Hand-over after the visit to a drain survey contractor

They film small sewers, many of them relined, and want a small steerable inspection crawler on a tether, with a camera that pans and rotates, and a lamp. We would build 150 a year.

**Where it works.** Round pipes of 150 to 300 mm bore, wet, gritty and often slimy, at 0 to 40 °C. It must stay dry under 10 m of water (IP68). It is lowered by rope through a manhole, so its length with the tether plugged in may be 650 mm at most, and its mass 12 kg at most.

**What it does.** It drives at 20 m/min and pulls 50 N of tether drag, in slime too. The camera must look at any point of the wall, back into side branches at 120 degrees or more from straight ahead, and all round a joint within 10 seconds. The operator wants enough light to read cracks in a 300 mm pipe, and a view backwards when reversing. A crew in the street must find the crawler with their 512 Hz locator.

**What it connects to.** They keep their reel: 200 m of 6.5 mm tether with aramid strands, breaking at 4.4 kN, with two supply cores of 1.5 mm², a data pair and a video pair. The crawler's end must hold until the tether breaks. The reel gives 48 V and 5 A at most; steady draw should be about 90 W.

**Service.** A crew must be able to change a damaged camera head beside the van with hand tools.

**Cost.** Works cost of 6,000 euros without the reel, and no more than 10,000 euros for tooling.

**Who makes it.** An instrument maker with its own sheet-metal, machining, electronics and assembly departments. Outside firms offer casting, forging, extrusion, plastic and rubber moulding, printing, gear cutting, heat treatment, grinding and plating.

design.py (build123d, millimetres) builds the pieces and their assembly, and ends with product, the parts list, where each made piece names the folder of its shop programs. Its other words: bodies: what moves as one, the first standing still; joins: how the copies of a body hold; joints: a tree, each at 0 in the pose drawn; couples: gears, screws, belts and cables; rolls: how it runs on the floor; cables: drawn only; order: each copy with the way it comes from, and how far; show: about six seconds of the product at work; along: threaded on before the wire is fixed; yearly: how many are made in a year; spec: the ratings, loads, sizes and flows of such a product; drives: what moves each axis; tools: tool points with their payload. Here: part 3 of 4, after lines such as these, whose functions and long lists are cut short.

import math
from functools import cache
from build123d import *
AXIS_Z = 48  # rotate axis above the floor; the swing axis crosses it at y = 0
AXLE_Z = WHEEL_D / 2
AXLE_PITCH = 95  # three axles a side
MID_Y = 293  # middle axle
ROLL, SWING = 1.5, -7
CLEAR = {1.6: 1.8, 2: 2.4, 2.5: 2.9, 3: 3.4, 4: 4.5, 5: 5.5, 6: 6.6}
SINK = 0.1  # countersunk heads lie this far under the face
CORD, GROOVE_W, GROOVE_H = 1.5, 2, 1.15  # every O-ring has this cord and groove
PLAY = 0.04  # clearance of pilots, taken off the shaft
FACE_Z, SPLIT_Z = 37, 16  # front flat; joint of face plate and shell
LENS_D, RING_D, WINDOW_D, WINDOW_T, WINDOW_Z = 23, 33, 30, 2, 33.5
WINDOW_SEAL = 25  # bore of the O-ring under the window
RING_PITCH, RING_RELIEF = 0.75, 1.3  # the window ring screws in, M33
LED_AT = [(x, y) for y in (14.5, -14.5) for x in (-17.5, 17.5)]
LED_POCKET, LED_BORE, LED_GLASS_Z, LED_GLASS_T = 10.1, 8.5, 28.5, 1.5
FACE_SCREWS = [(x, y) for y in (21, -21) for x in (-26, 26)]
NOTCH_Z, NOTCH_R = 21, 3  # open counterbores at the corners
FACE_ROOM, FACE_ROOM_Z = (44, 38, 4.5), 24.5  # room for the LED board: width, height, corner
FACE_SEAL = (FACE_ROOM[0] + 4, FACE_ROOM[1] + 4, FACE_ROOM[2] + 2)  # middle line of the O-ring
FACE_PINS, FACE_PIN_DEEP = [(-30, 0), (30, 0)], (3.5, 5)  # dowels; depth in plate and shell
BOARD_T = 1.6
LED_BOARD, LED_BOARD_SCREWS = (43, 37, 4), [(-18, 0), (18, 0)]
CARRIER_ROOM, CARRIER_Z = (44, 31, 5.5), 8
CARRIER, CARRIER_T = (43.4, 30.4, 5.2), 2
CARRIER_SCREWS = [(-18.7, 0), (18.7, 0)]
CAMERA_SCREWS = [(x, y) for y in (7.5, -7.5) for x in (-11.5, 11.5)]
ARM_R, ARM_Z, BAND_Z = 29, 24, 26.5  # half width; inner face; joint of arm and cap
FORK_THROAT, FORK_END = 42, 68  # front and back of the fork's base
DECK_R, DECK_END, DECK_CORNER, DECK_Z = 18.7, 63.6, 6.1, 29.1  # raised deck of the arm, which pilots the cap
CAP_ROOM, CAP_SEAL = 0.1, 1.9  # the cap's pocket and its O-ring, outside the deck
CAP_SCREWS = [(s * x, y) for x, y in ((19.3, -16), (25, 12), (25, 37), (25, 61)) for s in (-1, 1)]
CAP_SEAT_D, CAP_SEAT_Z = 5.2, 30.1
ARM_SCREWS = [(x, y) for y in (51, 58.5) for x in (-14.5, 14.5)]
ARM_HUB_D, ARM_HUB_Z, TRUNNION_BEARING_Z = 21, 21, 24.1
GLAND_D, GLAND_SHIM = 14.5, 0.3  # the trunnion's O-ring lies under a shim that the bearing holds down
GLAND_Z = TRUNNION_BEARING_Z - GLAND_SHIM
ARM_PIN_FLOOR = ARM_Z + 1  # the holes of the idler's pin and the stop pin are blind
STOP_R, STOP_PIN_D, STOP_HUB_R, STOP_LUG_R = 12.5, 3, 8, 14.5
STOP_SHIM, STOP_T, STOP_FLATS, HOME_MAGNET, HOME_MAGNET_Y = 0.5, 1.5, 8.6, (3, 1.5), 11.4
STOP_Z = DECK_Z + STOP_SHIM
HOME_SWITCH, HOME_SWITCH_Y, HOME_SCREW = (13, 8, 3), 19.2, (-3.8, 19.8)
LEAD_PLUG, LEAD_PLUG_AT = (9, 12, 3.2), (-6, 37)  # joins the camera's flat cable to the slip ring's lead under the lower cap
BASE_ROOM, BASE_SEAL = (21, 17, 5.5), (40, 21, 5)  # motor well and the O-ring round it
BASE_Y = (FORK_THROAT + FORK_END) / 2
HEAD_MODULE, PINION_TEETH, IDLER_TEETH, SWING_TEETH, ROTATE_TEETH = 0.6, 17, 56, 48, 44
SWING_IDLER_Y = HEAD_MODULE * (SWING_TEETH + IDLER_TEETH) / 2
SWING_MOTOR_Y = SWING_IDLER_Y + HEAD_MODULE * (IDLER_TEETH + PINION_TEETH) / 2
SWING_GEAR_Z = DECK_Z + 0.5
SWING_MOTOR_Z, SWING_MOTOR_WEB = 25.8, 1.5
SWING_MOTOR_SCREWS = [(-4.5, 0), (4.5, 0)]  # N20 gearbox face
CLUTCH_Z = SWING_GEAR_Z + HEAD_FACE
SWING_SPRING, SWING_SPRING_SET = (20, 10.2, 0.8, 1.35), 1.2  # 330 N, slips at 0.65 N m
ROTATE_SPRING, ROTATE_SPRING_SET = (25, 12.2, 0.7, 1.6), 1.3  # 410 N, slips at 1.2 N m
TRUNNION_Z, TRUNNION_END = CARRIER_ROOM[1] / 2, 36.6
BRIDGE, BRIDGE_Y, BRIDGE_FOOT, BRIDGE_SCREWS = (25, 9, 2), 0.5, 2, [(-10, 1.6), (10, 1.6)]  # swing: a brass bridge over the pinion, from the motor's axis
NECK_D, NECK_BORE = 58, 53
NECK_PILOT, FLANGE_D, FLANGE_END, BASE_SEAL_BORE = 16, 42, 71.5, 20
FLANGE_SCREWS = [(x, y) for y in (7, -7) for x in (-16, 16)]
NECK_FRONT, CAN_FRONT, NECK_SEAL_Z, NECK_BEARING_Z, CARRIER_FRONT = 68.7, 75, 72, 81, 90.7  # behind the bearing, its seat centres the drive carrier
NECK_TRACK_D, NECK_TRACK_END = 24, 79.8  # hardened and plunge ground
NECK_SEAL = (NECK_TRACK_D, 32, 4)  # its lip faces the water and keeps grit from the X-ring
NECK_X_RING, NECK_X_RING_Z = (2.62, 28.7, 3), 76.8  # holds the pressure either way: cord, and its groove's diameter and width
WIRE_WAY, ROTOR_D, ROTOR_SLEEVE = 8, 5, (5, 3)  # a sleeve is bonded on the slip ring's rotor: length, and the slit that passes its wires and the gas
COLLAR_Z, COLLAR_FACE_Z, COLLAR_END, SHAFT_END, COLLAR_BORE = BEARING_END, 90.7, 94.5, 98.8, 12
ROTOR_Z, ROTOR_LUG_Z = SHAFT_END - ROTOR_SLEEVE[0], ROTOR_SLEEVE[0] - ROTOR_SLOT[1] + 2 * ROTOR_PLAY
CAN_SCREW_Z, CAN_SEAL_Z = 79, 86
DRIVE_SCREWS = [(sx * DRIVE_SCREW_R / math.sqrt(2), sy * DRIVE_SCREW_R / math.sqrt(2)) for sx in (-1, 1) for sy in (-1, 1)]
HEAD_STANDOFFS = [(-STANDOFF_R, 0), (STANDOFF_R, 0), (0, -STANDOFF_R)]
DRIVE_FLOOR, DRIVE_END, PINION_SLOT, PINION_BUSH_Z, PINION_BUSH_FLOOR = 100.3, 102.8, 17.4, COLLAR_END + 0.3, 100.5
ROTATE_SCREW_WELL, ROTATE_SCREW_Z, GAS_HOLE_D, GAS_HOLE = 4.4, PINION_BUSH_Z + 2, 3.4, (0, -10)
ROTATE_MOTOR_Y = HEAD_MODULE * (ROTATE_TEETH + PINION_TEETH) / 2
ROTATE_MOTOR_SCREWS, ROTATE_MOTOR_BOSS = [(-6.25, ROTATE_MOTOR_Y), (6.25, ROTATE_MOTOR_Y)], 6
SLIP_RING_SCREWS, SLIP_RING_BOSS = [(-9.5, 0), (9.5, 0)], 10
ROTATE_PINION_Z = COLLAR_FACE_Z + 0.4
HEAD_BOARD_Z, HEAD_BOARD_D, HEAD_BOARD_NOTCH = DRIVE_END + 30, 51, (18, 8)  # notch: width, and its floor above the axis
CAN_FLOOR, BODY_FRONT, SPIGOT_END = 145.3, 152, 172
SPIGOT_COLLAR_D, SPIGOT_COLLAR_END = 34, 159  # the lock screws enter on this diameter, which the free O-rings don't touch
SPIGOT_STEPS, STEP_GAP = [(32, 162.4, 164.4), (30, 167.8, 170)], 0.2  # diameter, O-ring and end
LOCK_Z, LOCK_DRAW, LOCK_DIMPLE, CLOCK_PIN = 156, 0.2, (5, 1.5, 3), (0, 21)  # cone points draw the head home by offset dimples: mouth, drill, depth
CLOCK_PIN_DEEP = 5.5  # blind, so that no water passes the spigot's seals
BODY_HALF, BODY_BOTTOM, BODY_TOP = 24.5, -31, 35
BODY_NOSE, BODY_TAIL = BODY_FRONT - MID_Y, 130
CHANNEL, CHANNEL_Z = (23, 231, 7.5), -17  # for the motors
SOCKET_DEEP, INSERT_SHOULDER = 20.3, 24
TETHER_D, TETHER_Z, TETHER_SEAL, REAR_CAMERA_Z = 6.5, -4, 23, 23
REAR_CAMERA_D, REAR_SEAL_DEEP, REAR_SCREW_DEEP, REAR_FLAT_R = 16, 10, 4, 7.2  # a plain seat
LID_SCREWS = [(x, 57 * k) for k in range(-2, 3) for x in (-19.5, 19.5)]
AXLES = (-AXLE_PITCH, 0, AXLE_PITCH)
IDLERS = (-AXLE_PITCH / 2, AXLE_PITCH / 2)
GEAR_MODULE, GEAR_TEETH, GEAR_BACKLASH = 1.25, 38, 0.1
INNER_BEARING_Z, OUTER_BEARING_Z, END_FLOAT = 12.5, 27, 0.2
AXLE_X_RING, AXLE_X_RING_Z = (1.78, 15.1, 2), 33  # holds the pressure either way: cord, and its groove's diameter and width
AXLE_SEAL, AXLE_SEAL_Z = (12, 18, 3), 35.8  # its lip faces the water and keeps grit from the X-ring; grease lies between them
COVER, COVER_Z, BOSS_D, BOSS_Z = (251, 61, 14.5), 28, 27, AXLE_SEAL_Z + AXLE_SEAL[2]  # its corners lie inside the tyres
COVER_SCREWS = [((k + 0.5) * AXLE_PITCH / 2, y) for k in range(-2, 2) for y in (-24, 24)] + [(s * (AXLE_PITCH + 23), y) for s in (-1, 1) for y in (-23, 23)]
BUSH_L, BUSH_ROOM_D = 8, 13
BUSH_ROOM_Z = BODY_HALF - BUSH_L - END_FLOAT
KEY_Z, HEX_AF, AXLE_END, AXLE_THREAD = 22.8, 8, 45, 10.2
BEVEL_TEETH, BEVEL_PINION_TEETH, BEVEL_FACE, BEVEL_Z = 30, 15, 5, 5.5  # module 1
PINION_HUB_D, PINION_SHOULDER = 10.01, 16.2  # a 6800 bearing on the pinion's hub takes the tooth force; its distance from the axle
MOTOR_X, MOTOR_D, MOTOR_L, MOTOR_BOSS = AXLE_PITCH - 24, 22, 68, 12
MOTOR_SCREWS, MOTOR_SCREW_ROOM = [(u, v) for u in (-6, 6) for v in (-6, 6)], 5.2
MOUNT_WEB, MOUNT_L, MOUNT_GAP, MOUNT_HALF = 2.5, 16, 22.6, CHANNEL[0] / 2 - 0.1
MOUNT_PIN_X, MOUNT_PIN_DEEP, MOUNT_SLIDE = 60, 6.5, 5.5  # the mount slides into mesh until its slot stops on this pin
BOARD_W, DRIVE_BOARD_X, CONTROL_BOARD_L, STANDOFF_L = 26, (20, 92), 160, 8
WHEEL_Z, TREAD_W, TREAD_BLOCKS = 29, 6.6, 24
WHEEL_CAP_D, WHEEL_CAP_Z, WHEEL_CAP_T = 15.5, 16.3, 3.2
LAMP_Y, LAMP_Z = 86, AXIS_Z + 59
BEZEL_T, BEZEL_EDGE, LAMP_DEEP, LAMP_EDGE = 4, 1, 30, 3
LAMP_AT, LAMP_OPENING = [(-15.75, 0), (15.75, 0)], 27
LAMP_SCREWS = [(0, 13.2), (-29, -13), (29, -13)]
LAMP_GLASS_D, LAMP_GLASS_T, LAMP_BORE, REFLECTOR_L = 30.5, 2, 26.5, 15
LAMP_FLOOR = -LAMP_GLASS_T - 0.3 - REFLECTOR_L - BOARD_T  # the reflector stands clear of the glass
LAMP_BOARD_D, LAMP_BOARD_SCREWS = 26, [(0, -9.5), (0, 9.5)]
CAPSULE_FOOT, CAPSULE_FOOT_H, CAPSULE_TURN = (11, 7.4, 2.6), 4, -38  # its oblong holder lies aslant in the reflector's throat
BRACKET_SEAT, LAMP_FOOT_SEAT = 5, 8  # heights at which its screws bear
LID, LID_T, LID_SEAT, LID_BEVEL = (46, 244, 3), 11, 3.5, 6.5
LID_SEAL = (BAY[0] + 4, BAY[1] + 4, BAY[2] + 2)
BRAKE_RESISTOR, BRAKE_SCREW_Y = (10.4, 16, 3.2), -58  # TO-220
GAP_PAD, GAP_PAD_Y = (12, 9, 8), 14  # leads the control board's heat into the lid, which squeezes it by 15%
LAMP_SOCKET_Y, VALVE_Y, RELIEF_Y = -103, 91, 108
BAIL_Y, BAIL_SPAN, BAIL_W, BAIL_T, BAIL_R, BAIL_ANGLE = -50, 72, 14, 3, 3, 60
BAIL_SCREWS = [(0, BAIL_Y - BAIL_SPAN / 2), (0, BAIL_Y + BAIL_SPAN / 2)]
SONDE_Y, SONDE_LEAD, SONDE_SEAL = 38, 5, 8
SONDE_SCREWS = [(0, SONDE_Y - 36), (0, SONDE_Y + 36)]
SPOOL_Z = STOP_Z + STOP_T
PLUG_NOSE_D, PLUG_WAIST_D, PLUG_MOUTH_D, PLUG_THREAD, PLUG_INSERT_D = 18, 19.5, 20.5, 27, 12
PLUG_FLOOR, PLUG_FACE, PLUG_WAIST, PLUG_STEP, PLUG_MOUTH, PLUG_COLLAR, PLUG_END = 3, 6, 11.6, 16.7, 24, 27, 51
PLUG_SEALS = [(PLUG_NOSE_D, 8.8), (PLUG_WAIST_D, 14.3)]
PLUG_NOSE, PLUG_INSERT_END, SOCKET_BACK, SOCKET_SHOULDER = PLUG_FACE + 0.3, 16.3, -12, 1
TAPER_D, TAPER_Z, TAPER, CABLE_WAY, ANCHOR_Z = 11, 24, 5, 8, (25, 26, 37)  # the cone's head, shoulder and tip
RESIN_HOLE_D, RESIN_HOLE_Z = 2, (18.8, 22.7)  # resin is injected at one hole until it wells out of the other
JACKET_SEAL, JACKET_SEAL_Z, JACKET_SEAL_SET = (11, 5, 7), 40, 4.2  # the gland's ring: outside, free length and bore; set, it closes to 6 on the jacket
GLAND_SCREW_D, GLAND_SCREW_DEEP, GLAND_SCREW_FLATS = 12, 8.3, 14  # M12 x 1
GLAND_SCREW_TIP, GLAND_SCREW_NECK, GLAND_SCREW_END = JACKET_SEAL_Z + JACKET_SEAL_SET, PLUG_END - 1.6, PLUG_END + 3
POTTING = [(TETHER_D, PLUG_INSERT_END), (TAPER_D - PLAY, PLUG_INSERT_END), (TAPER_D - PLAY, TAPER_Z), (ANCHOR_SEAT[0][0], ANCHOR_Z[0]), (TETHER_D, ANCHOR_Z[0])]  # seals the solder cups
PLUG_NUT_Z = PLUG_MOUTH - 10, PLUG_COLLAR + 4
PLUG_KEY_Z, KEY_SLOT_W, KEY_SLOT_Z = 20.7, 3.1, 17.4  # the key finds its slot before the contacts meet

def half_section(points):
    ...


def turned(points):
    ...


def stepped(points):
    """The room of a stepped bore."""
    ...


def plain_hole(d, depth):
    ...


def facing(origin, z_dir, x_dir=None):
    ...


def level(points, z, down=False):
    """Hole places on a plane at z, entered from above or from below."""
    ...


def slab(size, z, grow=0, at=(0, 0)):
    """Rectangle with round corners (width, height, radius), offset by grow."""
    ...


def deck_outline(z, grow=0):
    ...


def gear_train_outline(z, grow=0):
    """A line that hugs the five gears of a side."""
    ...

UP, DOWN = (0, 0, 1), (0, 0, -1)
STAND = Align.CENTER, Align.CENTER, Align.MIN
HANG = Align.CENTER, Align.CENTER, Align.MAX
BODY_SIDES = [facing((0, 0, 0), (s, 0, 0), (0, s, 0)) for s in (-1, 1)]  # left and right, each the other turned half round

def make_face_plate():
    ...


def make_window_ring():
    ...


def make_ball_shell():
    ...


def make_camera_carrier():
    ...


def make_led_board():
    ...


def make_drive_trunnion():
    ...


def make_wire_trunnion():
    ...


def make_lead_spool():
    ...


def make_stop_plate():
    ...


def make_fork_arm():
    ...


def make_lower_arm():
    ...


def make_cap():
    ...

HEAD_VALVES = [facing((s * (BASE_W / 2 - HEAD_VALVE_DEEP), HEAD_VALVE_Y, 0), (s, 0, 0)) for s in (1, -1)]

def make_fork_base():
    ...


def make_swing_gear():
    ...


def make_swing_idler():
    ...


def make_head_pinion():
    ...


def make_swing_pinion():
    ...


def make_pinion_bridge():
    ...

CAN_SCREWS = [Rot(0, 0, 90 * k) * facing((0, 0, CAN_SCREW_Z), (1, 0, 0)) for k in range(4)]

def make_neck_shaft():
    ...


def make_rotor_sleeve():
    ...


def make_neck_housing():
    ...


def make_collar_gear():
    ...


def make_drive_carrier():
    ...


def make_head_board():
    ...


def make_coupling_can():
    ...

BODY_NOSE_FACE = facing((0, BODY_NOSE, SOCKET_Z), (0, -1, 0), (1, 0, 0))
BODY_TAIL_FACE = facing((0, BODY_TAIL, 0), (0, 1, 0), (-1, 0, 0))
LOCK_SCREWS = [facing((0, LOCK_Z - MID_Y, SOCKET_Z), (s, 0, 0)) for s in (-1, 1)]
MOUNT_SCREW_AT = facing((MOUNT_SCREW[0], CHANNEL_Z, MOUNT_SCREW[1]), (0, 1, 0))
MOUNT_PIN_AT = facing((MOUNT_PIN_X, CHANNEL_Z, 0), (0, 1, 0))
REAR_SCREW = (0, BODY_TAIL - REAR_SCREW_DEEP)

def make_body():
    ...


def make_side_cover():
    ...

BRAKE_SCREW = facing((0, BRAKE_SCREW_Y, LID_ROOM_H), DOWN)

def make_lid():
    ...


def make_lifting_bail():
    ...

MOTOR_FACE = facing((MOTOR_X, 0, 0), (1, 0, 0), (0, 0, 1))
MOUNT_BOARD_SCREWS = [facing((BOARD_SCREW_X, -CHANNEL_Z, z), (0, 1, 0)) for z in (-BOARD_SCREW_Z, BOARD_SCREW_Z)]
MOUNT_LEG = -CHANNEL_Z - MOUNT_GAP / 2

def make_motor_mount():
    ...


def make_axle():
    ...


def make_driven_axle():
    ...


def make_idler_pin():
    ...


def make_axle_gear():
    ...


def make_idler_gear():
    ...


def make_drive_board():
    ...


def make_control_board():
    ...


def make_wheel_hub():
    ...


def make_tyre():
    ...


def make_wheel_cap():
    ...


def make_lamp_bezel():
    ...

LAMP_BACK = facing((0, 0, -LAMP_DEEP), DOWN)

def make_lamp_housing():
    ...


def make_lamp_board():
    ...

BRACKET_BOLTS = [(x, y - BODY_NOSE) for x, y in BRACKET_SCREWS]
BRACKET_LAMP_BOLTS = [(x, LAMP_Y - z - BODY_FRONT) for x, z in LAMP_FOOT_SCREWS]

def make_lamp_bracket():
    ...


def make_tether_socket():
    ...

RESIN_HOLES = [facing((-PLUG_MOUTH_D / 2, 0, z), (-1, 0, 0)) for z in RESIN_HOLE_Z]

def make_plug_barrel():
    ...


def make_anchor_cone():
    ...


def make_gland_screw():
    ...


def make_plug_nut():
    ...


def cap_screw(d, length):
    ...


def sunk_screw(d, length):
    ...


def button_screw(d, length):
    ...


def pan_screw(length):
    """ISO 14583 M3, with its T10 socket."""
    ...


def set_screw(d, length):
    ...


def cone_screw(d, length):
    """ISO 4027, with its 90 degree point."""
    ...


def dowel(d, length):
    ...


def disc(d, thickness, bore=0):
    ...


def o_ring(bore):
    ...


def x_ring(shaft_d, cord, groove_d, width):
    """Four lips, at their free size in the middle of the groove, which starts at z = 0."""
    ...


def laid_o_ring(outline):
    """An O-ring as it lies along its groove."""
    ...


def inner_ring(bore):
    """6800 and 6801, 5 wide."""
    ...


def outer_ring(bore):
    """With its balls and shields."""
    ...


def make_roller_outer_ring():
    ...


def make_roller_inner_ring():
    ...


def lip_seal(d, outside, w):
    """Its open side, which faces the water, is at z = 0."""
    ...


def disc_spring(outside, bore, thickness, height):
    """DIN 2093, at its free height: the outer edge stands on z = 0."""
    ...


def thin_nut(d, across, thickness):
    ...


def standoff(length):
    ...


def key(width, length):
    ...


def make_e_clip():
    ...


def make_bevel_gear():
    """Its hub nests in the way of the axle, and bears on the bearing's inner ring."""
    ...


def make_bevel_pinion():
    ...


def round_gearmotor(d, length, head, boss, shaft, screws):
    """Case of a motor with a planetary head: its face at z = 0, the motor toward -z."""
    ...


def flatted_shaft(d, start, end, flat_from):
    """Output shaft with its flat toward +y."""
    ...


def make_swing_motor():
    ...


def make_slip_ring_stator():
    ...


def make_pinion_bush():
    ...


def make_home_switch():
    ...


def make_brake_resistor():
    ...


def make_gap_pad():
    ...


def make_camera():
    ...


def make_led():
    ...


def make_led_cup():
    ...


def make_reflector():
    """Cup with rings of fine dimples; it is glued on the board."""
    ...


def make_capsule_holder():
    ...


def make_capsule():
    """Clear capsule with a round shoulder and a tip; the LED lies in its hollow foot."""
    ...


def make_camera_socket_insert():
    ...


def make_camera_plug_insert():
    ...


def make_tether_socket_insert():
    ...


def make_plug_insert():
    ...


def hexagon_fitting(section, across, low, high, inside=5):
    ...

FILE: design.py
def make_gland():
    return hexagon_fitting([(4.2, -8), (12, -8), (12, 5.5), (16.7, 5.5), (16.7, 16), (15.9, 17.2), (12, 22), (4.2, 22)], 15, 0, 3.5)


def make_fill_valve():
    return hexagon_fitting([(0, -8), (8, -8), (8, 4), (10, 4), (10, 12, 1.5), (0, 12)], 12, 0, 3.5)


def make_relief_valve():
    return hexagon_fitting([(0, -8), (8, -8), (8, 4), (11, 4), (11, 8, 1), (0, 8)], 12, 0, 3.5)


def make_lamp_socket():
    return hexagon_fitting([(0, -12), (10, -12), (10, 3), (8, 3), (8, -4), (0, -4)], 13, 0, 2, 9)


def make_lamp_plug():
    with BuildPart() as plug:
        revolve(half_section([(0, -3), (8, -3), (8, 3), (10, 3), (10, 10), (9, 10), (9, 22.5, 2), (0, 22.5)]), axis=Axis.Z)
        with Locations(facing((0, 0, 17), (0, -1, 0))):
            add(turned([(0, 0), (8.5, 0), (8.5, 10), (6, 17), (0, 17)]))
    return plug.part


def make_rear_camera():
    with BuildPart() as camera:
        revolve(half_section([(0, -18), (REAR_CAMERA_D - PLAY, -18, 1), (REAR_CAMERA_D - PLAY, 0), (20, 0), (20, 6, 1), (7, 6), (6, 4.5), (0, 4.5)]), axis=Axis.Z)
        with Locations((0, REAR_FLAT_R + 1, -REAR_SCREW_DEEP)):
            Box(REAR_CAMERA_D, 2, 4.5, mode=Mode.SUBTRACT)
        with Locations((0, 0, 6)):
            with PolarLocations(6.3, 6):
                Cylinder(1.3, 1.2, mode=Mode.SUBTRACT)
    return camera.part


def make_lead_plug():
    with BuildPart() as plug:
        Box(*LEAD_PLUG, align=STAND)
    return plug.part


def make_sonde():
    with BuildPart() as sonde:
        extrude(slab((18, 84, 6), 0), amount=3.5, dir=UP)
        extrude(slab((18, 62, 6), 3.5), amount=10.5, dir=UP)
        fillet(sonde.faces().sort_by(Axis.Z)[-1].edges(), 4)
        Cylinder(SONDE_LEAD / 2 - 0.05, 7, align=HANG)
        with Locations(*[(0, y - SONDE_Y, 3.5) for _, y in SONDE_SCREWS]):
            add(plain_hole(CLEAR[3], 3.5), mode=Mode.SUBTRACT)
    return sonde.part


def make_potting():
    with BuildPart() as resin:
        revolve(half_section(POTTING), axis=Axis.Z)
        with Locations(*RESIN_HOLES):
            add(stepped([(RESIN_HOLE_D - PLAY, -0.5), (RESIN_HOLE_D - PLAY, (TAPER_D - PLUG_MOUTH_D) / 2 - 1)]))
    return resin.part


def make_bend_relief():
    root = GLAND_SCREW_END
    ribs = [(d, root + z + 8 * k) for k in range(6) for d, z in ((20.5 - 1.9 * k, 4), (17 - 1.6 * k, 5), (17 - 1.6 * k, 7), (20 - 1.9 * k, 8))]
    return turned([(18, PLUG_END - 10), (22, PLUG_END - 10, 0.8), (22, root), *ribs, (9, root + 54), (TETHER_D, root + 54), (TETHER_D, root), (18, root)])


# ================================================================ places
FORK = Pos(0, 0, AXIS_Z) * Rot(0, ROLL, 0)
ARMS = [FORK, FORK * Rot(0, 180, 0)]
BALL = FORK * Rot(0, 0, SWING) * Rot(90, 0, 0)
TRUNNIONS = [arm * Rot(0, 0, turn) for arm, turn in zip(ARMS, (SWING, -SWING))]
NECK = facing((0, 0, AXIS_Z), (0, 1, 0), (-1, 0, 0))
SHAFT = NECK * Rot(0, 0, ROLL)
BODY = Pos(0, MID_Y, AXLE_Z)
SIDES = [BODY * side for side in BODY_SIDES]
AXLE_AT = [side * Pos(x, 0) for side in SIDES for x in AXLES]  # 1 to 3 left, 4 to 6 right; 3 and 6 are driven
DRIVEN_AT = AXLE_AT[2::3]
IDLER_AT = [side * Pos(x, 0) for side in SIDES for x in IDLERS]
WHEEL_AT = [axle * Pos(0, 0, WHEEL_Z) for axle in AXLE_AT]
MOTOR_AT = [side * MOTOR_FACE for side in SIDES]
BEVEL_AT = [axle * facing((0, 0, 0), (-1, 0, 0), (0, 0, 1)) * Rot(0, 0, 180 / BEVEL_PINION_TEETH) for axle in DRIVEN_AT]
DRIVE_BOARD_AT = [side * facing((0, -CHANNEL_Z, 0), (0, 1, 0), (1, 0, 0)) for side in SIDES]
CONTROL_BOARD_AT = DRIVE_BOARD_AT[1] * Pos(0, 0, BOARD_T + STANDOFF_L)
POSTS = [side * place * Pos(0, 0, BOARD_T) for side in SIDES for place in MOUNT_BOARD_SCREWS]
TOP = BODY * Pos(0, 0, BODY_TOP)
BRACKET = TOP * Pos(0, BODY_NOSE)
LAMP = facing((0, LAMP_Y, LAMP_Z), (0, -1, 0), (1, 0, 0))
WELLS = [LAMP * Pos(x, y) * Rot(0, 0, turn) for (x, y), turn in zip(LAMP_AT, (0, 180))]
OPTICS = [at * Pos(0, 0, LAMP_FLOOR + BOARD_T) * Rot(0, 0, CAPSULE_TURN) for at in WELLS]
PLUG = BODY * BODY_TAIL_FACE * Pos(0, TETHER_Z)
SWING_MOTOR = FORK * Pos(0, SWING_MOTOR_Y, SWING_MOTOR_Z)
SWING_DRIVE = FORK * Pos(0, SWING_MOTOR_Y)
ROTATE_TURN = -90 + 4.5 * 360 / PINION_TEETH - ROLL * ROTATE_TEETH / PINION_TEETH  # in mesh
ROTATE_MOTOR = NECK * Pos(0, ROTATE_MOTOR_Y, DRIVE_END)
ROTATE_PINION = NECK * Pos(0, ROTATE_MOTOR_Y, ROTATE_PINION_Z) * Rot(0, 0, ROTATE_TURN)
FLIP = Rot(0, 180, 0)
LOCK_SCREW_TOP = (SPIGOT_COLLAR_D - PLAY - LOCK_DIMPLE[0]) / 2 + LOCK_DRAW + 5 / 8 + 8  # an M5 x 8 whose cone bears on the dimple's rear flank
SEATED = GROOVE_H / 2  # middle of an O-ring under the face that squeezes it


def keyed(shaft_d, z, depth):
    return facing((shaft_d / 2 - depth, 0, z), (1, 0, 0), UP)


if __name__ == "__main__":
    idler_pin, cap, cover, mount, axle, driven_axle = make_idler_pin(), make_cap(), make_side_cover(), make_motor_mount(), make_axle(), make_driven_axle()
    axle_gear, idler_gear, bevel_gear, bevel_pinion = make_axle_gear(), make_idler_gear(), make_bevel_gear(), make_bevel_pinion()
    hub, tyre, wheel_cap, e_clip, led, led_cup, reflector = make_wheel_hub(), make_tyre(), make_wheel_cap(), make_e_clip(), make_led(), make_led_cup(), make_reflector()
    drive_board, lamp_board, fill_valve, relief_valve = make_drive_board(), make_lamp_board(), make_fill_valve(), make_relief_valve()
    capsule, capsule_holder = make_capsule(), make_capsule_holder()
    drive_motor, drive_shaft = round_gearmotor(MOTOR_D, MOTOR_L, 33, MOTOR_BOSS, 6, MOTOR_SCREWS), flatted_shaft(6, -4.9, 12.5, 2.5)
    cover_seal, cap_seal, base_seal = laid_o_ring(gear_train_outline(0)), laid_o_ring(deck_outline(0, CAP_SEAL)), laid_o_ring(slab(BASE_SEAL, 0))
    assembly = Compound(children=[
        BODY * make_body(),  # Body-1
        *[at * Pos(0, 0, INNER_BEARING_Z) * outer_ring(12) for at in AXLE_AT],  # Axle bearing outer ring
        *[at * Pos(0, 0, OUTER_BEARING_Z) * outer_ring(12) for at in AXLE_AT],  # Axle bearing outer ring
        *[at * Pos(0, 0, INNER_BEARING_Z) * inner_ring(12) for at in AXLE_AT],  # Axle bearing inner ring
        *[at * Pos(0, 0, OUTER_BEARING_Z) * inner_ring(12) for at in AXLE_AT],  # Axle bearing inner ring
        *[at * axle for at in AXLE_AT[:2] + AXLE_AT[3:5]],  # Axle
        *[at * driven_axle for at in DRIVEN_AT],  # Driven axle
        *[at * keyed(12, KEY_Z, 2.5) * key(4, 8) for at in AXLE_AT],  # Axle key
        *[at * axle_gear for at in AXLE_AT],  # Axle gear
        *[at * idler_pin for at in IDLER_AT],  # Idler pin
        *[at * Rot(0, 0, 180 / GEAR_TEETH) * idler_gear for at in IDLER_AT],  # Idler gear
        *[at * Pos(0, 0, BUSH_ROOM_Z + END_FLOAT / 2) * disc(12.02, BUSH_L, 8) for at in IDLER_AT],  # Idler bush
        *[at * bevel_gear for at in DRIVEN_AT],  # Bevel gear
        *[at * Pos(0, 0, BEVEL_Z - 0.92) * Rot(0, 0, -90) * e_clip for at in DRIVEN_AT],  # Bevel clip
        *[at * bevel_pinion for at in BEVEL_AT],  # Bevel pinion
        *[at * Pos(0, 0, PINION_SHOULDER) * inner_ring(10) for at in BEVEL_AT],  # Pinion bearing inner ring
        *[at * Pos(0, 0, PINION_SHOULDER) * outer_ring(10) for at in BEVEL_AT],  # Pinion bearing outer ring
        *[side * mount for side in SIDES],  # Motor mount
        *[at * drive_motor for at in MOTOR_AT],  # Drive motor
        *[at * Pos(0, 0, AXLE_PITCH - MOTOR_X) * FLIP * drive_shaft for at in BEVEL_AT],  # Drive motor shaft
        *[at * Pos(u, v, MOUNT_WEB - SINK) * sunk_screw(2, 6) for at in MOTOR_AT for u, v in MOTOR_SCREWS],  # Drive motor screw
        *[side * MOUNT_PIN_AT * Pos(0, 0, 0.6 - MOUNT_PIN_DEEP) * dowel(5, 10) for side in SIDES],  # Mount pin
        *[side * MOUNT_SCREW_AT * Pos(0, 0, MOUNT_LEG) * cap_screw(6, 12) for side in SIDES],  # Mount screw
        *[side * cover for side in SIDES],  # Side cover
        *[side * Pos(0, 0, BODY_HALF + SEATED) * cover_seal for side in SIDES],  # Cover O-ring
        *[at * Pos(0, 0, AXLE_SEAL_Z + AXLE_SEAL[2]) * FLIP * lip_seal(*AXLE_SEAL) for at in AXLE_AT],  # Axle seal
        *[at * Pos(0, 0, AXLE_X_RING_Z) * x_ring(12, *AXLE_X_RING) for at in AXLE_AT],  # Axle X-ring
        *[side * Pos(x, y, COVER_Z - SINK) * sunk_screw(3, 8) for side in SIDES for x, y in COVER_SCREWS],  # Cover screw
        *[at * hub for at in WHEEL_AT],  # Wheel hub
        *[at * tyre for at in WHEEL_AT],  # Tyre
        *[at * Pos(0, 0, WHEEL_CAP_Z) * wheel_cap for at in WHEEL_AT],  # Wheel cap
        *[at * Pos(0, 0, WHEEL_CAP_Z + WHEEL_CAP_T - SINK) * sunk_screw(5, 12) for at in WHEEL_AT],  # Wheel screw
        *[at * drive_board for at in DRIVE_BOARD_AT],  # Drive board
        *[at * standoff(STANDOFF_L) for at in POSTS],  # Board standoff
        CONTROL_BOARD_AT * make_control_board(),  # Control board-1
        CONTROL_BOARD_AT * Pos(GAP_PAD_Y, 0, BOARD_T) * make_gap_pad(),  # Gap pad-1
        *[at * Pos(0, 0, STANDOFF_L + BOARD_T) * cap_screw(3, 6) for at in POSTS],  # Board screw
        BODY * BODY_NOSE_FACE * Pos(0, 0, -SOCKET_DEEP) * Rot(180, 0, 0) * make_camera_socket_insert(),  # Camera socket insert-1
        *[BODY * at * Pos(0, 0, LOCK_SCREW_TOP) * cone_screw(5, 8) for at in LOCK_SCREWS],  # Head lock screw
        BODY * BODY_TAIL_FACE * Pos(0, REAR_CAMERA_Z) * make_rear_camera(),  # Rear camera-1
        BODY * BODY_TAIL_FACE * Pos(0, REAR_CAMERA_Z, -REAR_SEAL_DEEP) * o_ring(REAR_CAMERA_D),  # Rear camera O-ring-1
        BODY * Pos(*REAR_SCREW, REAR_CAMERA_Z + REAR_FLAT_R + 4) * set_screw(4, 4),  # Rear camera screw-1
        TOP * make_lid(),  # Lid-1
        TOP * Pos(0, 0, SEATED) * laid_o_ring(slab(LID_SEAL, 0)),  # Lid O-ring-1
        *[TOP * Pos(x, y, LID_SEAT) * cap_screw(3, 8) for x, y in LID_SCREWS],  # Lid screw
        *[at * fill_valve for at in (TOP * Pos(0, VALVE_Y, LID_T), FORK * HEAD_VALVES[0])],  # Fill valve
        *[at * relief_valve for at in (TOP * Pos(0, RELIEF_Y, LID_T), FORK * HEAD_VALVES[1])],  # Relief valve
        TOP * BRAKE_SCREW * make_brake_resistor(),  # Brake resistor-1
        TOP * BRAKE_SCREW * Pos(0, 0, BRAKE_RESISTOR[2]) * cap_screw(3, 8),  # Resistor screw-1
        TOP * Pos(0, LAMP_SOCKET_Y, LID_T) * make_lamp_socket(),  # Lamp socket-1
        TOP * Pos(0, LAMP_SOCKET_Y, LID_T) * make_lamp_plug(),  # Lamp plug-1
        TOP * Pos(0, SONDE_Y, LID_T - SEATED) * o_ring(SONDE_SEAL),  # Sonde O-ring-1
        TOP * Pos(0, SONDE_Y, LID_T) * make_sonde(),  # Sonde-1
        *[TOP * Pos(x, y, LID_T + 3.5) * cap_screw(3, 8) for x, y in SONDE_SCREWS],  # Sonde screw
        TOP * Pos(0, BAIL_Y, LID_T) * Rot(0, 0, 90) * make_lifting_bail(),  # Lifting bail-1
        *[TOP * Pos(x, y, LID_T + BAIL_T) * cap_screw(4, 10) for x, y in BAIL_SCREWS],  # Bail screw
        PLUG * make_tether_socket(),  # Tether socket-1
        PLUG * Pos(0, 0, -SEATED) * o_ring(TETHER_SEAL),  # Tether socket O-ring-1
        PLUG * Pos(0, 0, PLUG_FACE) * Rot(180, 0, 0) * make_tether_socket_insert(),  # Tether socket insert-1
        PLUG * make_plug_barrel(),  # Plug barrel-1
        PLUG * keyed(PLUG_MOUTH_D, PLUG_KEY_Z, 1.8) * key(3, 6),  # Plug key-1
        PLUG * Pos(0, 0, PLUG_NOSE) * make_plug_insert(),  # Plug insert-1

        PLUG * Pos(0, 0, PLUG_SEALS[0][1]) * o_ring(15.5),  # Plug O-ring-1
        PLUG * Pos(0, 0, PLUG_SEALS[1][1]) * o_ring(17),  # Outer plug O-ring-1
        PLUG * make_anchor_cone(),  # Anchor cone-1
        PLUG * Pos(0, 0, JACKET_SEAL_Z) * disc(*JACKET_SEAL),  # Jacket seal-1
        PLUG * make_gland_screw(),  # Gland screw-1
        PLUG * make_potting(),  # Potting-1
        PLUG * make_plug_nut(),  # Plug nut-1
        PLUG * make_bend_relief(),  # Bend relief-1
        BRACKET * make_lamp_bracket(),  # Lamp bracket-1
        *[BRACKET * Pos(x, y, BRACKET_SEAT) * cap_screw(4, 12) for x, y in BRACKET_BOLTS],  # Bracket screw
        *[BRACKET * at * cap_screw(4, 12) for at in level(BRACKET_LAMP_BOLTS, LAMP_FOOT_SEAT, down=True)],  # Lamp foot screw
        LAMP * make_lamp_housing(),  # Lamp housing-1
        LAMP * LAMP_BACK * make_gland(),  # Lamp gland-1
        *[at * Pos(0, 0, LAMP_FLOOR) * lamp_board for at in WELLS],  # Lamp board
        *[at * Pos(x, y, LAMP_FLOOR + BOARD_T) * cap_screw(2.5, 6) for at in WELLS for x, y in LAMP_BOARD_SCREWS],  # Lamp board screw
        *[at * Pos(0, 0, LAMP_FLOOR + BOARD_T) * led for at in WELLS],  # Lamp LED
        *[at * reflector for at in OPTICS],  # Reflector
        *[at * capsule_holder for at in OPTICS],  # Capsule holder
        *[at * capsule for at in OPTICS],  # Lamp capsule
        *[at * Pos(0, 0, -LAMP_GLASS_T - SEATED) * o_ring(27) for at in WELLS],  # Lamp O-ring
        *[at * Pos(0, 0, -LAMP_GLASS_T) * disc(LAMP_GLASS_D, LAMP_GLASS_T) for at in WELLS],  # Lamp window
        LAMP * make_lamp_bezel(),  # Lamp bezel-1
        *[LAMP * Pos(x, y, BEZEL_T) * button_screw(4, 12) for x, y in LAMP_SCREWS],  # Lamp screw
        NECK * make_neck_housing(),  # Neck housing-1
        NECK * Pos(0, 0, NECK_SEAL_Z) * lip_seal(*NECK_SEAL),  # Neck seal-1
        NECK * Pos(0, 0, NECK_X_RING_Z) * x_ring(NECK_TRACK_D, *NECK_X_RING),  # Neck X-ring-1
        NECK * Pos(0, 0, NECK_BEARING_Z) * make_roller_outer_ring(),  # Neck bearing outer ring-1
        NECK * Pos(0, 0, NECK_BEARING_Z) * make_roller_inner_ring(),  # Neck bearing inner ring-1
        NECK * make_drive_carrier(),  # Drive carrier-1
        *[NECK * Pos(x, y, DRIVE_END) * cap_screw(3, 20) for x, y in DRIVE_SCREWS],  # Drive carrier screw
        ROTATE_MOTOR * FLIP * round_gearmotor(16, 42, 20, ROTATE_MOTOR_BOSS, 3, [(x, 0) for x, _ in ROTATE_MOTOR_SCREWS]),  # Rotate motor-1
        ROTATE_MOTOR * Rot(0, 0, ROTATE_TURN) * FLIP * flatted_shaft(3, -4.9, 10, 2.5),  # Rotate motor shaft-1
        *[NECK * at * cap_screw(2, 10) for at in level(ROTATE_MOTOR_SCREWS, ROTATE_SCREW_Z, down=True)],  # Rotate motor screw
        NECK * Pos(0, ROTATE_MOTOR_Y, PINION_BUSH_Z) * make_pinion_bush(),  # Pinion bush-1
        ROTATE_PINION * make_head_pinion(),  # Head pinion-1
        NECK * Pos(0, 0, DRIVE_END) * make_slip_ring_stator(),  # Slip ring stator-1
        SHAFT * Pos(0, 0, ROTOR_Z) * dowel(ROTOR_D, 24.5),  # Slip ring rotor-1
        SHAFT * Pos(0, 0, ROTOR_Z) * make_rotor_sleeve(),  # Rotor sleeve-1
        *[NECK * Pos(x, y, DRIVE_END + 1.5) * cap_screw(2, 4) for x, y in SLIP_RING_SCREWS],  # Slip ring screw
        *[NECK * Pos(x, y, DRIVE_END) * standoff(HEAD_BOARD_Z - DRIVE_END) for x, y in HEAD_STANDOFFS],  # Head standoff
        NECK * Pos(0, 0, HEAD_BOARD_Z) * make_head_board(),  # Head board-1
        *[NECK * Pos(x, y, HEAD_BOARD_Z + BOARD_T) * cap_screw(3, 6) for x, y in HEAD_STANDOFFS],  # Board screw
        NECK * Pos(0, 0, CAN_SEAL_Z) * o_ring(50.5),  # Can O-ring-1
        NECK * make_coupling_can(),  # Coupling can-1
        *[NECK * at * Pos(0, 0, NECK_D / 2 - SINK) * sunk_screw(3, 8) for at in CAN_SCREWS],  # Can screw
        NECK * Pos(0, 0, SPIGOT_STEPS[0][1]) * o_ring(29.5),  # Outer spigot O-ring-1
        NECK * Pos(0, 0, SPIGOT_STEPS[1][1]) * o_ring(27.5),  # Spigot O-ring-1
        NECK * Pos(*CLOCK_PIN, BODY_FRONT - CLOCK_PIN_DEEP + 0.6) * dowel(3, 10),  # Clocking pin-1
        NECK * Pos(0, 0, SPIGOT_END) * Rot(180, 0, 0) * make_camera_plug_insert(),  # Camera plug insert-1
        SHAFT * make_neck_shaft(),  # Neck shaft-1
        SHAFT * Pos(0, 0, FORK_END - SEATED) * o_ring(BASE_SEAL_BORE),  # Flange O-ring-1
        *[SHAFT * Pos(x, y, FLANGE_END - SINK) * sunk_screw(3, 10) for x, y in FLANGE_SCREWS],  # Flange screw
        SHAFT * Pos(0, 0, COLLAR_END) * disc_spring(*ROTATE_SPRING),  # Rotate clutch spring-1
        SHAFT * make_collar_gear(),  # Collar gear-1
        SHAFT * Pos(0, 0, COLLAR_END + ROTATE_SPRING_SET) * thin_nut(COLLAR_BORE, 17, 3),  # Neck nut-1
        FORK * make_fork_base(),  # Fork base-1
        *[at * Pos(0, BASE_Y, ARM_Z - SEATED) * base_seal for at in ARMS],  # Arm O-ring
        ARMS[0] * make_fork_arm(),  # Fork arm-1
        ARMS[1] * make_lower_arm(),  # Lower arm-1
        *[at * Pos(x, y, DECK_Z - SINK) * sunk_screw(3, 10) for at in ARMS for x, y in ARM_SCREWS],  # Arm screw
        FORK * Pos(0, SWING_IDLER_Y, ARM_PIN_FLOOR + 0.6) * dowel(4, 10),  # Arm pin-1
        ARMS[1] * Pos(*LEAD_PLUG_AT, DECK_Z) * make_lead_plug(),  # Camera lead plug-1
        *[at * Pos(0, 0, GLAND_Z - GROOVE_W / 2) * o_ring(12) for at in ARMS],  # Trunnion O-ring
        *[at * Pos(0, 0, GLAND_Z) * disc(18.9, GLAND_SHIM, 13.15) for at in ARMS],  # Gland shim
        *[at * Pos(0, 0, TRUNNION_BEARING_Z) * outer_ring(10) for at in ARMS],  # Trunnion bearing outer ring
        *[at * Pos(0, 0, TRUNNION_BEARING_Z) * inner_ring(10) for at in ARMS],  # Trunnion bearing inner ring
        ARMS[1] * Pos(0, -STOP_R, ARM_PIN_FLOOR + 0.6) * dowel(STOP_PIN_D, 6),  # Stop pin-1
        ARMS[1] * Pos(0, 0, DECK_Z) * make_home_switch(),  # Home switch-1
        ARMS[1] * Pos(*HOME_SCREW, DECK_Z + HOME_SWITCH[2] - 1.2) * cap_screw(2, 4),  # Home switch screw-1
        TRUNNIONS[1] * Pos(0, 0, DECK_Z) * disc(16, STOP_SHIM, 10.05),  # Stop shim-1
        TRUNNIONS[1] * Pos(0, 0, STOP_Z) * make_stop_plate(),  # Stop plate-1
        TRUNNIONS[1] * Pos(0, HOME_MAGNET_Y, STOP_Z) * disc(*HOME_MAGNET),  # Home magnet-1
        SWING_MOTOR * make_swing_motor(),  # Swing motor-1
        SWING_MOTOR * Rot(0, 0, -90) * flatted_shaft(3, -4.4, 10, 1),  # Swing motor shaft-1
        *[SWING_MOTOR * Pos(x, y, SWING_MOTOR_WEB) * cap_screw(1.6, 3) for x, y in SWING_MOTOR_SCREWS],  # Swing motor screw
        SWING_DRIVE * Pos(0, 0, SWING_GEAR_Z) * Rot(0, 0, -90) * make_swing_pinion(),  # Swing pinion-1
        SWING_DRIVE * make_pinion_bridge(),  # Pinion bridge-1
        *[SWING_DRIVE * Pos(x, y, DECK_Z + BRIDGE_FOOT) * cap_screw(2, 4) for x, y in BRIDGE_SCREWS],  # Bridge screw
        FORK * Pos(0, SWING_IDLER_Y, SWING_GEAR_Z) * Rot(0, 0, 180 / IDLER_TEETH) * make_swing_idler(),  # Swing idler-1
        FORK * Pos(0, 0, SWING_GEAR_Z) * make_swing_gear(),  # Swing gear-1
        FORK * Pos(0, 0, CLUTCH_Z) * disc_spring(*SWING_SPRING),  # Swing clutch spring-1
        TRUNNIONS[0] * Pos(0, 0, CLUTCH_Z + SWING_SPRING_SET) * thin_nut(10, 12, 2),  # Trunnion nut-1
        TRUNNIONS[1] * make_lead_spool(),  # Lead spool-1
        *[at * Pos(0, 0, BAND_Z + SEATED) * cap_seal for at in ARMS],  # Cap O-ring
        *[at * cap for at in ARMS],  # Cap
        *[at * Pos(x, y, CAP_SEAT_Z) * button_screw(2.5, 6) for at in ARMS for x, y in CAP_SCREWS],  # Cap screw
        BALL * make_ball_shell(),  # Ball shell-1
        TRUNNIONS[0] * make_drive_trunnion(),  # Drive trunnion-1
        TRUNNIONS[1] * make_wire_trunnion(),  # Wire trunnion-1
        *[BALL * Pos(x, y, SPLIT_Z - FACE_PIN_DEEP[1]) * dowel(3, 8) for x, y in FACE_PINS],  # Face pin
        BALL * Pos(0, 0, CARRIER_Z) * make_camera_carrier(),  # Camera carrier-1
        *[BALL * Pos(x, y, CARRIER_Z + CARRIER_T) * cap_screw(2.5, 8) for x, y in CARRIER_SCREWS],  # Carrier screw
        BALL * make_camera(),  # Camera-1
        *[BALL * Pos(x, y, CARRIER_Z + CARRIER_T) * cap_screw(2, 6) for x, y in CAMERA_SCREWS],  # Camera screw
        BALL * make_face_plate(),  # Face plate-1
        BALL * Pos(0, 0, SPLIT_Z + SEATED) * laid_o_ring(slab(FACE_SEAL, 0)),  # Face O-ring-1
        *[BALL * Pos(x, y, NOTCH_Z) * pan_screw(10) for x, y in FACE_SCREWS],  # Face screw
        BALL * Pos(0, 0, WINDOW_Z - SEATED) * o_ring(WINDOW_SEAL),  # Window O-ring-1
        BALL * Pos(0, 0, WINDOW_Z) * disc(WINDOW_D, WINDOW_T),  # Lens window-1
        BALL * make_window_ring(),  # Window ring-1
        BALL * Pos(0, 0, FACE_ROOM_Z - BOARD_T) * make_led_board(),  # LED board-1
        *[BALL * at * cap_screw(2, 6) for at in level(LED_BOARD_SCREWS, FACE_ROOM_Z - BOARD_T, down=True)],  # LED board screw
        *[BALL * Pos(x, y, FACE_ROOM_Z) * led for x, y in LED_AT],  # Head LED
        *[BALL * Pos(x, y, FACE_ROOM_Z) * led_cup for x, y in LED_AT],  # LED cup
        *[BALL * Pos(x, y, LED_GLASS_Z) * disc(LED_POCKET - 0.1, LED_GLASS_T) for x, y in LED_AT],  # LED window
    ])


# ================================================================ product
def n(name, *numbers):
    """Names of copies."""
    return [f"{name}-{k}" for k in numbers]


def upto(name, last, first=1):
    return n(name, *range(first, last + 1))


def point(place, *xyz):
    return [round(v, 3) for v in (place * Pos(*xyz)).position]


def way(place, *xyz):
    """A direction of that frame; its z by default."""
    return [round(v, 6) for v in (place * Pos(*(xyz or UP))).position - place.position]


def thread(male, d, pitch, start, end, at=(0, 0)):
    return {"male": male, "d": d, "pitch": pitch, "from": [*at, start], "to": [*at, end]}


def made(name, material, finish, *threads):
    return {name: {"folder": name.lower().replace(" ", "_"), "material": material, "finish": finish, **({"threads": list(threads)} if threads else {})}}


def unit(name, material, finish, grams, *threads):
    return {"bought": name, "material": material, "finish": finish, "grams": grams, **({"threads": list(threads)} if threads else {})}


def stainless(name):
    return {"bought": name, "material": "stainless steel 316", "finish": "stainless steel"}


def rubber(name):
    return {"bought": name, "material": "rubber NBR", "finish": "black rubber"}


def put(copies, place, direction=UP, travel=30):
    """One step of the order: the copies come from that direction of the frame."""
    return {"put": [copies] if isinstance(copies, str) else copies, "from": way(place, *direction), "travel": travel}


def group(name, first, *steps):
    return {"group": name, "steps": [{"put": [first] if isinstance(first, str) else first}, *steps]}


def cable(d, *runs, finish="black plastic"):
    """runs: a body, a frame, and points with their directions in that frame."""
    return {"d": d, "finish": finish, "through": [[body, point(place, *at), way(place, *to)] for body, place, *points in runs for at, to in points]}


ALUMINIUM, STAINLESS, BRASS, GEAR_STEEL = "aluminium 6061-T6", "stainless steel 303", "brass C360", "alloy steel 42CrMo4"
SHAFT_STEEL = "stainless steel 420"  # the seal tracks are induction hardened to 50 HRC and plunge ground
SATIN, GREY = "satin anodised aluminium", "#8d8f92 anodised aluminium"
DRIVE_MOTOR = "brushless planetary gear motor 22 mm, 36 V, 30 W, 53:1, 160 rpm, 1.3 N m, Hall sensors"
ROTATE_GEARMOTOR = "planetary gear motor 16 mm, 12 V, 1.5 W, 370:1, 23 rpm, 0.28 N m, encoder"
SWING_GEARMOTOR = "micro metal gear motor N20, 12 V, 380:1, 22 rpm, 0.13 N m, encoder with a 6-way socket"
SLIP_RING = "capsule slip ring 12.5 mm, 12 ways, 2 A"
CAMERA = "block camera module, 1/4 inch sensor, motor focus, gravity sensor, 12 V, 1.5 W"
ROLLER_BEARING = "crossed roller bearing 20 x 36 x 8, split outer ring, 3.1 kN"
AXLE_NAMES = ["Axle-1", "Axle-2", "Driven axle-1", "Axle-3", "Axle-4", "Driven axle-2"]
WHEELS = ["left rear wheel", "left middle wheel", "left drive", "right front wheel", "right middle wheel", "right drive"]
IDLER_NAMES = ["left rear idler", "left front idler", "right front idler", "right rear idler"]
MOTORS = ["left motor", "right motor"]
X, Y, BACK_X, BACK_Y = (1, 0, 0), (0, 1, 0), (-1, 0, 0), (0, -1, 0)

pieces = {
    **made("Body", BRASS, "nickel"), **made("Side cover", ALUMINIUM, GREY), **made("Lid", ALUMINIUM, GREY), **made("Motor mount", ALUMINIUM, "aluminium"),
    **made("Axle", SHAFT_STEEL, "stainless steel"), **made("Driven axle", SHAFT_STEEL, "stainless steel"), **made("Idler pin", GEAR_STEEL, "ground steel"),
    **made("Axle gear", GEAR_STEEL, "blackened steel"), **made("Idler gear", GEAR_STEEL, "blackened steel"),
    **made("Wheel hub", STAINLESS, "stainless steel"), **made("Tyre", "rubber NBR", "black rubber"), **made("Wheel cap", STAINLESS, "stainless steel"),
    **made("Lifting bail", "stainless steel 304", "stainless steel"),
    **made("Tether socket", STAINLESS, "stainless steel", thread(True, 20, 1.5, SOCKET_BACK, -2.5), thread(True, PLUG_THREAD, 1.5, 7.5, PLUG_MOUTH)),
    **made("Plug barrel", STAINLESS, "stainless steel", thread(False, GLAND_SCREW_D, 1, PLUG_END, PLUG_END - GLAND_SCREW_DEEP)),
    **made("Plug nut", BRASS, "nickel", thread(False, PLUG_THREAD, 1.5, PLUG_NUT_Z[0], PLUG_COLLAR - 2.5)),
    **made("Lamp bracket", ALUMINIUM, SATIN), **made("Lamp housing", ALUMINIUM, SATIN), **made("Lamp bezel", ALUMINIUM, SATIN),
    **made("Neck housing", ALUMINIUM, SATIN), **made("Drive carrier", ALUMINIUM, "aluminium"), **made("Coupling can", STAINLESS, "stainless steel"),
    **made("Neck shaft", SHAFT_STEEL, "stainless steel", thread(True, COLLAR_BORE, 1, SHAFT_END, COLLAR_END + 0.3)),
    **made("Collar gear", BRASS, "brass"), **made("Head pinion", GEAR_STEEL, "blackened steel"),
    **made("Fork base", ALUMINIUM, SATIN), **made("Fork arm", STAINLESS, "#66625f tumbled stainless steel"), **made("Cap", ALUMINIUM, "#a4a7aa anodised aluminium"),
    **made("Lower arm", STAINLESS, "#66625f tumbled stainless steel"), **made("Stop plate", "stainless steel 304", "stainless steel"),
    **made("Swing gear", STAINLESS, "stainless steel"), **made("Swing idler", BRASS, "brass"),
    **made("Ball shell", ALUMINIUM, SATIN), **made("Face plate", ALUMINIUM, SATIN, thread(False, RING_D, RING_PITCH, FACE_Z, WINDOW_Z + RING_RELIEF)),
    **made("Window ring", ALUMINIUM, GREY, thread(True, RING_D, RING_PITCH, WINDOW_Z, FACE_Z)),
    **made("Drive trunnion", "stainless steel 316", "stainless steel"), **made("Wire trunnion", "stainless steel 316", "stainless steel", thread(True, 10, 0.75, TRUNNION_END, STOP_Z)),
    **made("Camera carrier", "aluminium 5052-H32", "aluminium"),
    **made("Control board", "FR4", "green plastic"), **made("Drive board", "FR4", "green plastic"), **made("Head board", "FR4", "green plastic"),
    **made("LED board", "FR4", "white plastic"), **made("Lamp board", "FR4", "white plastic"),
    **made("Swing pinion", GEAR_STEEL, "blackened steel"), **made("Pinion bridge", BRASS, "brass"), **made("Rotor sleeve", ALUMINIUM, "aluminium"),
    **made("Lead spool", BRASS, "brass", thread(False, 10, 0.75, SPOOL_Z, TRUNNION_END)),
    **made("Anchor cone", SHAFT_STEEL, "stainless steel"), **made("Gland screw", BRASS, "nickel", thread(True, GLAND_SCREW_D, 1, GLAND_SCREW_TIP, GLAND_SCREW_NECK)),
    "Drive motor": unit(DRIVE_MOTOR, "steel", "black steel", 150, *[thread(False, 2, 0.4, 0, -4.5, at) for at in MOTOR_SCREWS]),
    "Drive motor shaft": unit(DRIVE_MOTOR, "steel", "steel", 4),
    "Rotate motor": unit(ROTATE_GEARMOTOR, "steel", "zinc steel", 38, *[thread(False, 2, 0.4, 0, -4.5, (x, 0)) for x, _ in ROTATE_MOTOR_SCREWS]),
    "Rotate motor shaft": unit(ROTATE_GEARMOTOR, "steel", "steel", 1),
    "Swing motor": unit(SWING_GEARMOTOR, "steel", "zinc steel", 11, *[thread(False, 1.6, 0.35, 0, -2.2, at) for at in SWING_MOTOR_SCREWS]),
    "Swing motor shaft": unit(SWING_GEARMOTOR, "steel", "steel", 1),
    "Bevel gear": unit("bevel gear, module 1, 30 teeth, hexagon bore 10, hardened", "steel C45", "blackened steel", 20),
    "Bevel pinion": unit("bevel pinion, module 1, 15 teeth, D bore 6, hub 10 k6, hardened", "steel C45", "blackened steel", 6),
    "Pinion bearing outer ring": {"bought": "BEARING 6800"}, "Pinion bearing inner ring": {"bought": "BEARING 6800"},
    "Axle bearing outer ring": {"bought": "BEARING 6801"}, "Axle bearing inner ring": {"bought": "BEARING 6801"},
    "Trunnion bearing outer ring": {"bought": "BEARING 6800"}, "Trunnion bearing inner ring": {"bought": "BEARING 6800"},
    "Neck bearing outer ring": unit(ROLLER_BEARING, "bearing steel", "ground steel", 23.6), "Neck bearing inner ring": unit(ROLLER_BEARING, "bearing steel", "ground steel", 16.4),
    "Idler bush": unit("sintered bronze bush 8 x 12 x 8", "sintered bronze", "bronze", 3.3),
    "Pinion bush": unit("wrapped composite bush 5 x 7 x 5", "mild steel strip with sintered bronze and PTFE lining", "tin-plated steel", 0.71),
    "Axle key": unit("parallel key DIN6885 A 4 x 4 x 8, steel C45", "steel C45", "bright steel", 0.9),
    "Plug key": unit("parallel key DIN6885 A 3 x 3 x 6, stainless", "stainless steel 316", "stainless steel", 0.4),
    "Bevel clip": {"bought": "DIN6799 7"}, "Gland shim": unit("shim ring 13 x 19 x 0.3, steel, DIN 988", "steel", "bright steel", 0.3),
    "Stop shim": unit("shim ring 10 x 16 x 0.5, steel, DIN 988", "steel", "bright steel", 0.5), "Home magnet": {"bought": "MAGNET 3x1.5"},
    "Home switch": unit("potted Hall switch with a 3-way socket, 3.3 V, 5 mA", "PA6", "black plastic", 0.6),
    "Brake resistor": unit("thick-film power resistor TO-220 with a 2-way lead, 68 ohm, 50 W", "ceramic", "black plastic", 2),
    "Gap pad": unit("soft thermal gap pad 12 x 9 x 8, 5 W/mK, self-adhesive", "silicone", "grey rubber", 2.7),
    "Swing clutch spring": unit("disc spring DIN 2093 B, 20 x 10.2 x 0.8, 748 N", "spring steel 51CrV4", "blackened steel", 1.5) | {"flexible": True},
    "Rotate clutch spring": unit("disc spring DIN 2093 C, 25 x 12.2 x 0.7, 600 N", "spring steel 51CrV4", "blackened steel", 2.1) | {"flexible": True},
    "Trunnion nut": unit("thin panel nut M10x0.75, hexagon 12, 2 thick, brass", "brass", "nickel", 0.9, thread(False, 10, 0.75, 0, 2)),
    "Neck nut": unit("thin panel nut M12x1, hexagon 17, 3 thick, brass", "brass", "nickel", 3.5, thread(False, COLLAR_BORE, 1, 0, 3)),
    **{name: unit(f"brass hexagon spacer M3, {length:g} long, with a 6 mm stud", "brass", "nickel", 0.2 * length, thread(True, 3, 0.5, 0, -6), thread(False, 3, 0.5, length, length - 6))
       for name, length in (("Board standoff", STANDOFF_L), ("Head standoff", round(HEAD_BOARD_Z - DRIVE_END)))},
    "Axle seal": rubber("rotary shaft seal 12 x 18 x 3, nbr"), "Neck seal": rubber("rotary shaft seal 24 x 32 x 4, nbr"),
    "Axle X-ring": rubber("X-ring 12.42 x 1.78, nbr, for turning shafts to 10 bar"), "Neck X-ring": rubber("X-ring 25.07 x 2.62, nbr, for turning shafts to 10 bar"),
    "Jacket seal": rubber("sealing insert for cable glands, 7 x 11 x 5, nbr"),
    "Cover O-ring": rubber("O-ring 184 x 1.5, nbr"), "Lid O-ring": rubber("O-ring 163 x 1.5, nbr"), "Cap O-ring": rubber("O-ring 73 x 1.5, nbr"),
    "Face O-ring": rubber("O-ring 52 x 1.5, nbr"), "Arm O-ring": rubber("O-ring 34.5 x 1.5, nbr"),
    **{name + " O-ring": rubber(f"ORING {bore:g}x{CORD}") for name, bore in (("Tether socket", TETHER_SEAL), ("Plug", 15.5), ("Lamp", 27), ("Can", 50.5), ("Spigot", 27.5),
                                                                             ("Flange", BASE_SEAL_BORE), ("Trunnion", 12), ("Window", WINDOW_SEAL), ("Sonde", SONDE_SEAL),
                                                                             ("Outer plug", 17), ("Outer spigot", 29.5), ("Rear camera", REAR_CAMERA_D))},
    "Slip ring stator": unit(SLIP_RING, "PBT-GF30", "black plastic", 6), "Slip ring rotor": unit(SLIP_RING, "PBT-GF30", "black plastic", 3),
    "Camera": unit(CAMERA, "aluminium", "black paint", 42, *[thread(False, 2, 0.4, CARRIER_Z, CARRIER_Z - 5, at) for at in CAMERA_SCREWS]),
    "Rear camera": unit("sealed rear view camera with six LEDs, plain 16 mm barrel with a flat, 12 V, 1.5 W", "stainless steel 316", "black steel", 28),
    "Sonde": unit("potted locating sonde 512 Hz with sealed lead, 12 V, 0.5 W", "acetal (POM)", "black plastic", 45),
    "Fill valve": unit("nitrogen fill valve M8x1 with cap and sealing ring", "brass", "nickel", 9, thread(True, 8, 1, 0, -8)),
    "Relief valve": unit("relief valve M8x1 with sealing ring, opens at 1.2 bar", "brass", "nickel", 7, thread(True, 8, 1, 0, -8)),
    "Lamp socket": unit("sealed screw-in socket M8, 3 poles, thread M10x0.75, 60 V, 3 A", "brass", "nickel", 6, thread(True, 10, 0.75, 0, -12), thread(False, 8, 1, 3, -4)),
    "Lamp plug": unit("moulded elbow plug M8, 3 poles, 60 V, 3 A", "PA6", "black plastic", 8, thread(True, 8, 1, 3, -3)),
    "Lamp gland": {"bought": "GLAND M12", "finish": "nickel"},
    "Camera socket insert": unit("keyed gas-tight connector insert 16 mm, 8 sockets, 60 V, 3 A", "PBT-GF30", "black plastic", 2),
    "Camera plug insert": unit("keyed gas-tight connector insert 16 mm, 8 pins, 60 V, 3 A", "PBT-GF30", "black plastic", 4),
    "Tether socket insert": unit("keyed gas-tight connector insert 12 mm, 6 pins, 60 V, 5 A", "PBT-GF30", "black plastic", 2),
    "Plug insert": unit("keyed connector insert 12 mm, 6 sockets, 60 V, 5 A", "PBT-GF30", "black plastic", 2),
    "Camera lead plug": unit("adapter from 0.5 mm flat cable to a keyed 1 mm plug, 6 ways, 50 V, 0.5 A", "PA6", "white plastic", 0.5),
    "Potting": unit("two-part epoxy potting resin", "epoxy resin", "black plastic", 2),
    "Bend relief": rubber("bend relief boot for 6.5 mm cable, on an 18 mm barrel"),
    "Head LED": unit("power LED 3535, white, 1 W", "ceramic", "#f3eeb4 plastic", 0.1), "Lamp LED": unit("power LED 3535, white, 2 W", "ceramic", "#e9e6ea plastic", 0.1),
    "LED cup": unit("LED reflector 8.4 x 3.7, metallised", "PC", "chrome", 0.1), "Reflector": unit("dimpled LED reflector 26.4 x 15, metallised", "PC", "chrome", 2.2),
    "Lamp capsule": unit("side-emitting capsule lens 6.4 x 12.5 for 3535 emitters", "glass", "clear", 0.8),
    "Capsule holder": unit("oblong lens holder 11 x 7.4 x 4", "PC", "#a9a3b2 plastic", 0.2),
    "Lens window": unit("coated glass window 30 x 2", "glass", "clear", 3.5), "Lamp window": unit("toughened glass window 30.5 x 2", "glass", "clear", 3.6),
    "LED window": unit("glass window 10 x 1.5", "glass", "clear", 0.3),
    "Lamp screw": {"bought": "ISO7380 M4x12", "material": "stainless steel 316", "finish": "blackened steel"},
    "Face screw": unit("pan head screw ISO 14583 M3x10, hexalobular T10", "stainless steel 316", "stainless steel", 0.9, thread(True, 3, 0.5, 0, -10)),
    "Head lock screw": unit("cone point set screw ISO 4027 M5x8", "stainless steel 316", "stainless steel", 0.8, thread(True, 5, 0.8, 0, -6)),
    **{name: stainless(size) for size, names in {
        "ISO4762 M1.6x3": ["Swing motor screw"], "ISO4762 M2x4": ["Slip ring screw", "Home switch screw", "Bridge screw"], "ISO7380 M2.5x6": ["Cap screw"], "ISO4762 M2.5x8": ["Carrier screw"],
        "ISO4762 M2x6": ["Camera screw", "LED board screw"], "ISO4762 M2x10": ["Rotate motor screw"], "ISO4762 M2.5x6": ["Lamp board screw"],
        "ISO4762 M3x6": ["Board screw"], "ISO4762 M3x8": ["Lid screw", "Sonde screw", "Resistor screw"], "ISO4762 M3x20": ["Drive carrier screw"],
        "ISO4762 M4x10": ["Bail screw"], "ISO4762 M4x12": ["Lamp foot screw", "Bracket screw"], "ISO4762 M6x12": ["Mount screw"],
        "ISO10642 M2x6": ["Drive motor screw"], "ISO10642 M3x8": ["Cover screw", "Can screw"], "ISO10642 M3x10": ["Arm screw", "Flange screw"], "ISO10642 M5x12": ["Wheel screw"],
        "ISO4026 M4x4": ["Rear camera screw"],
        "ISO2338 3x6": ["Stop pin"], "ISO2338 3x8": ["Face pin"], "ISO2338 3x10": ["Clocking pin"], "ISO2338 4x10": ["Arm pin"], "ISO2338 5x10": ["Mount pin"]}.items() for name in names},
}
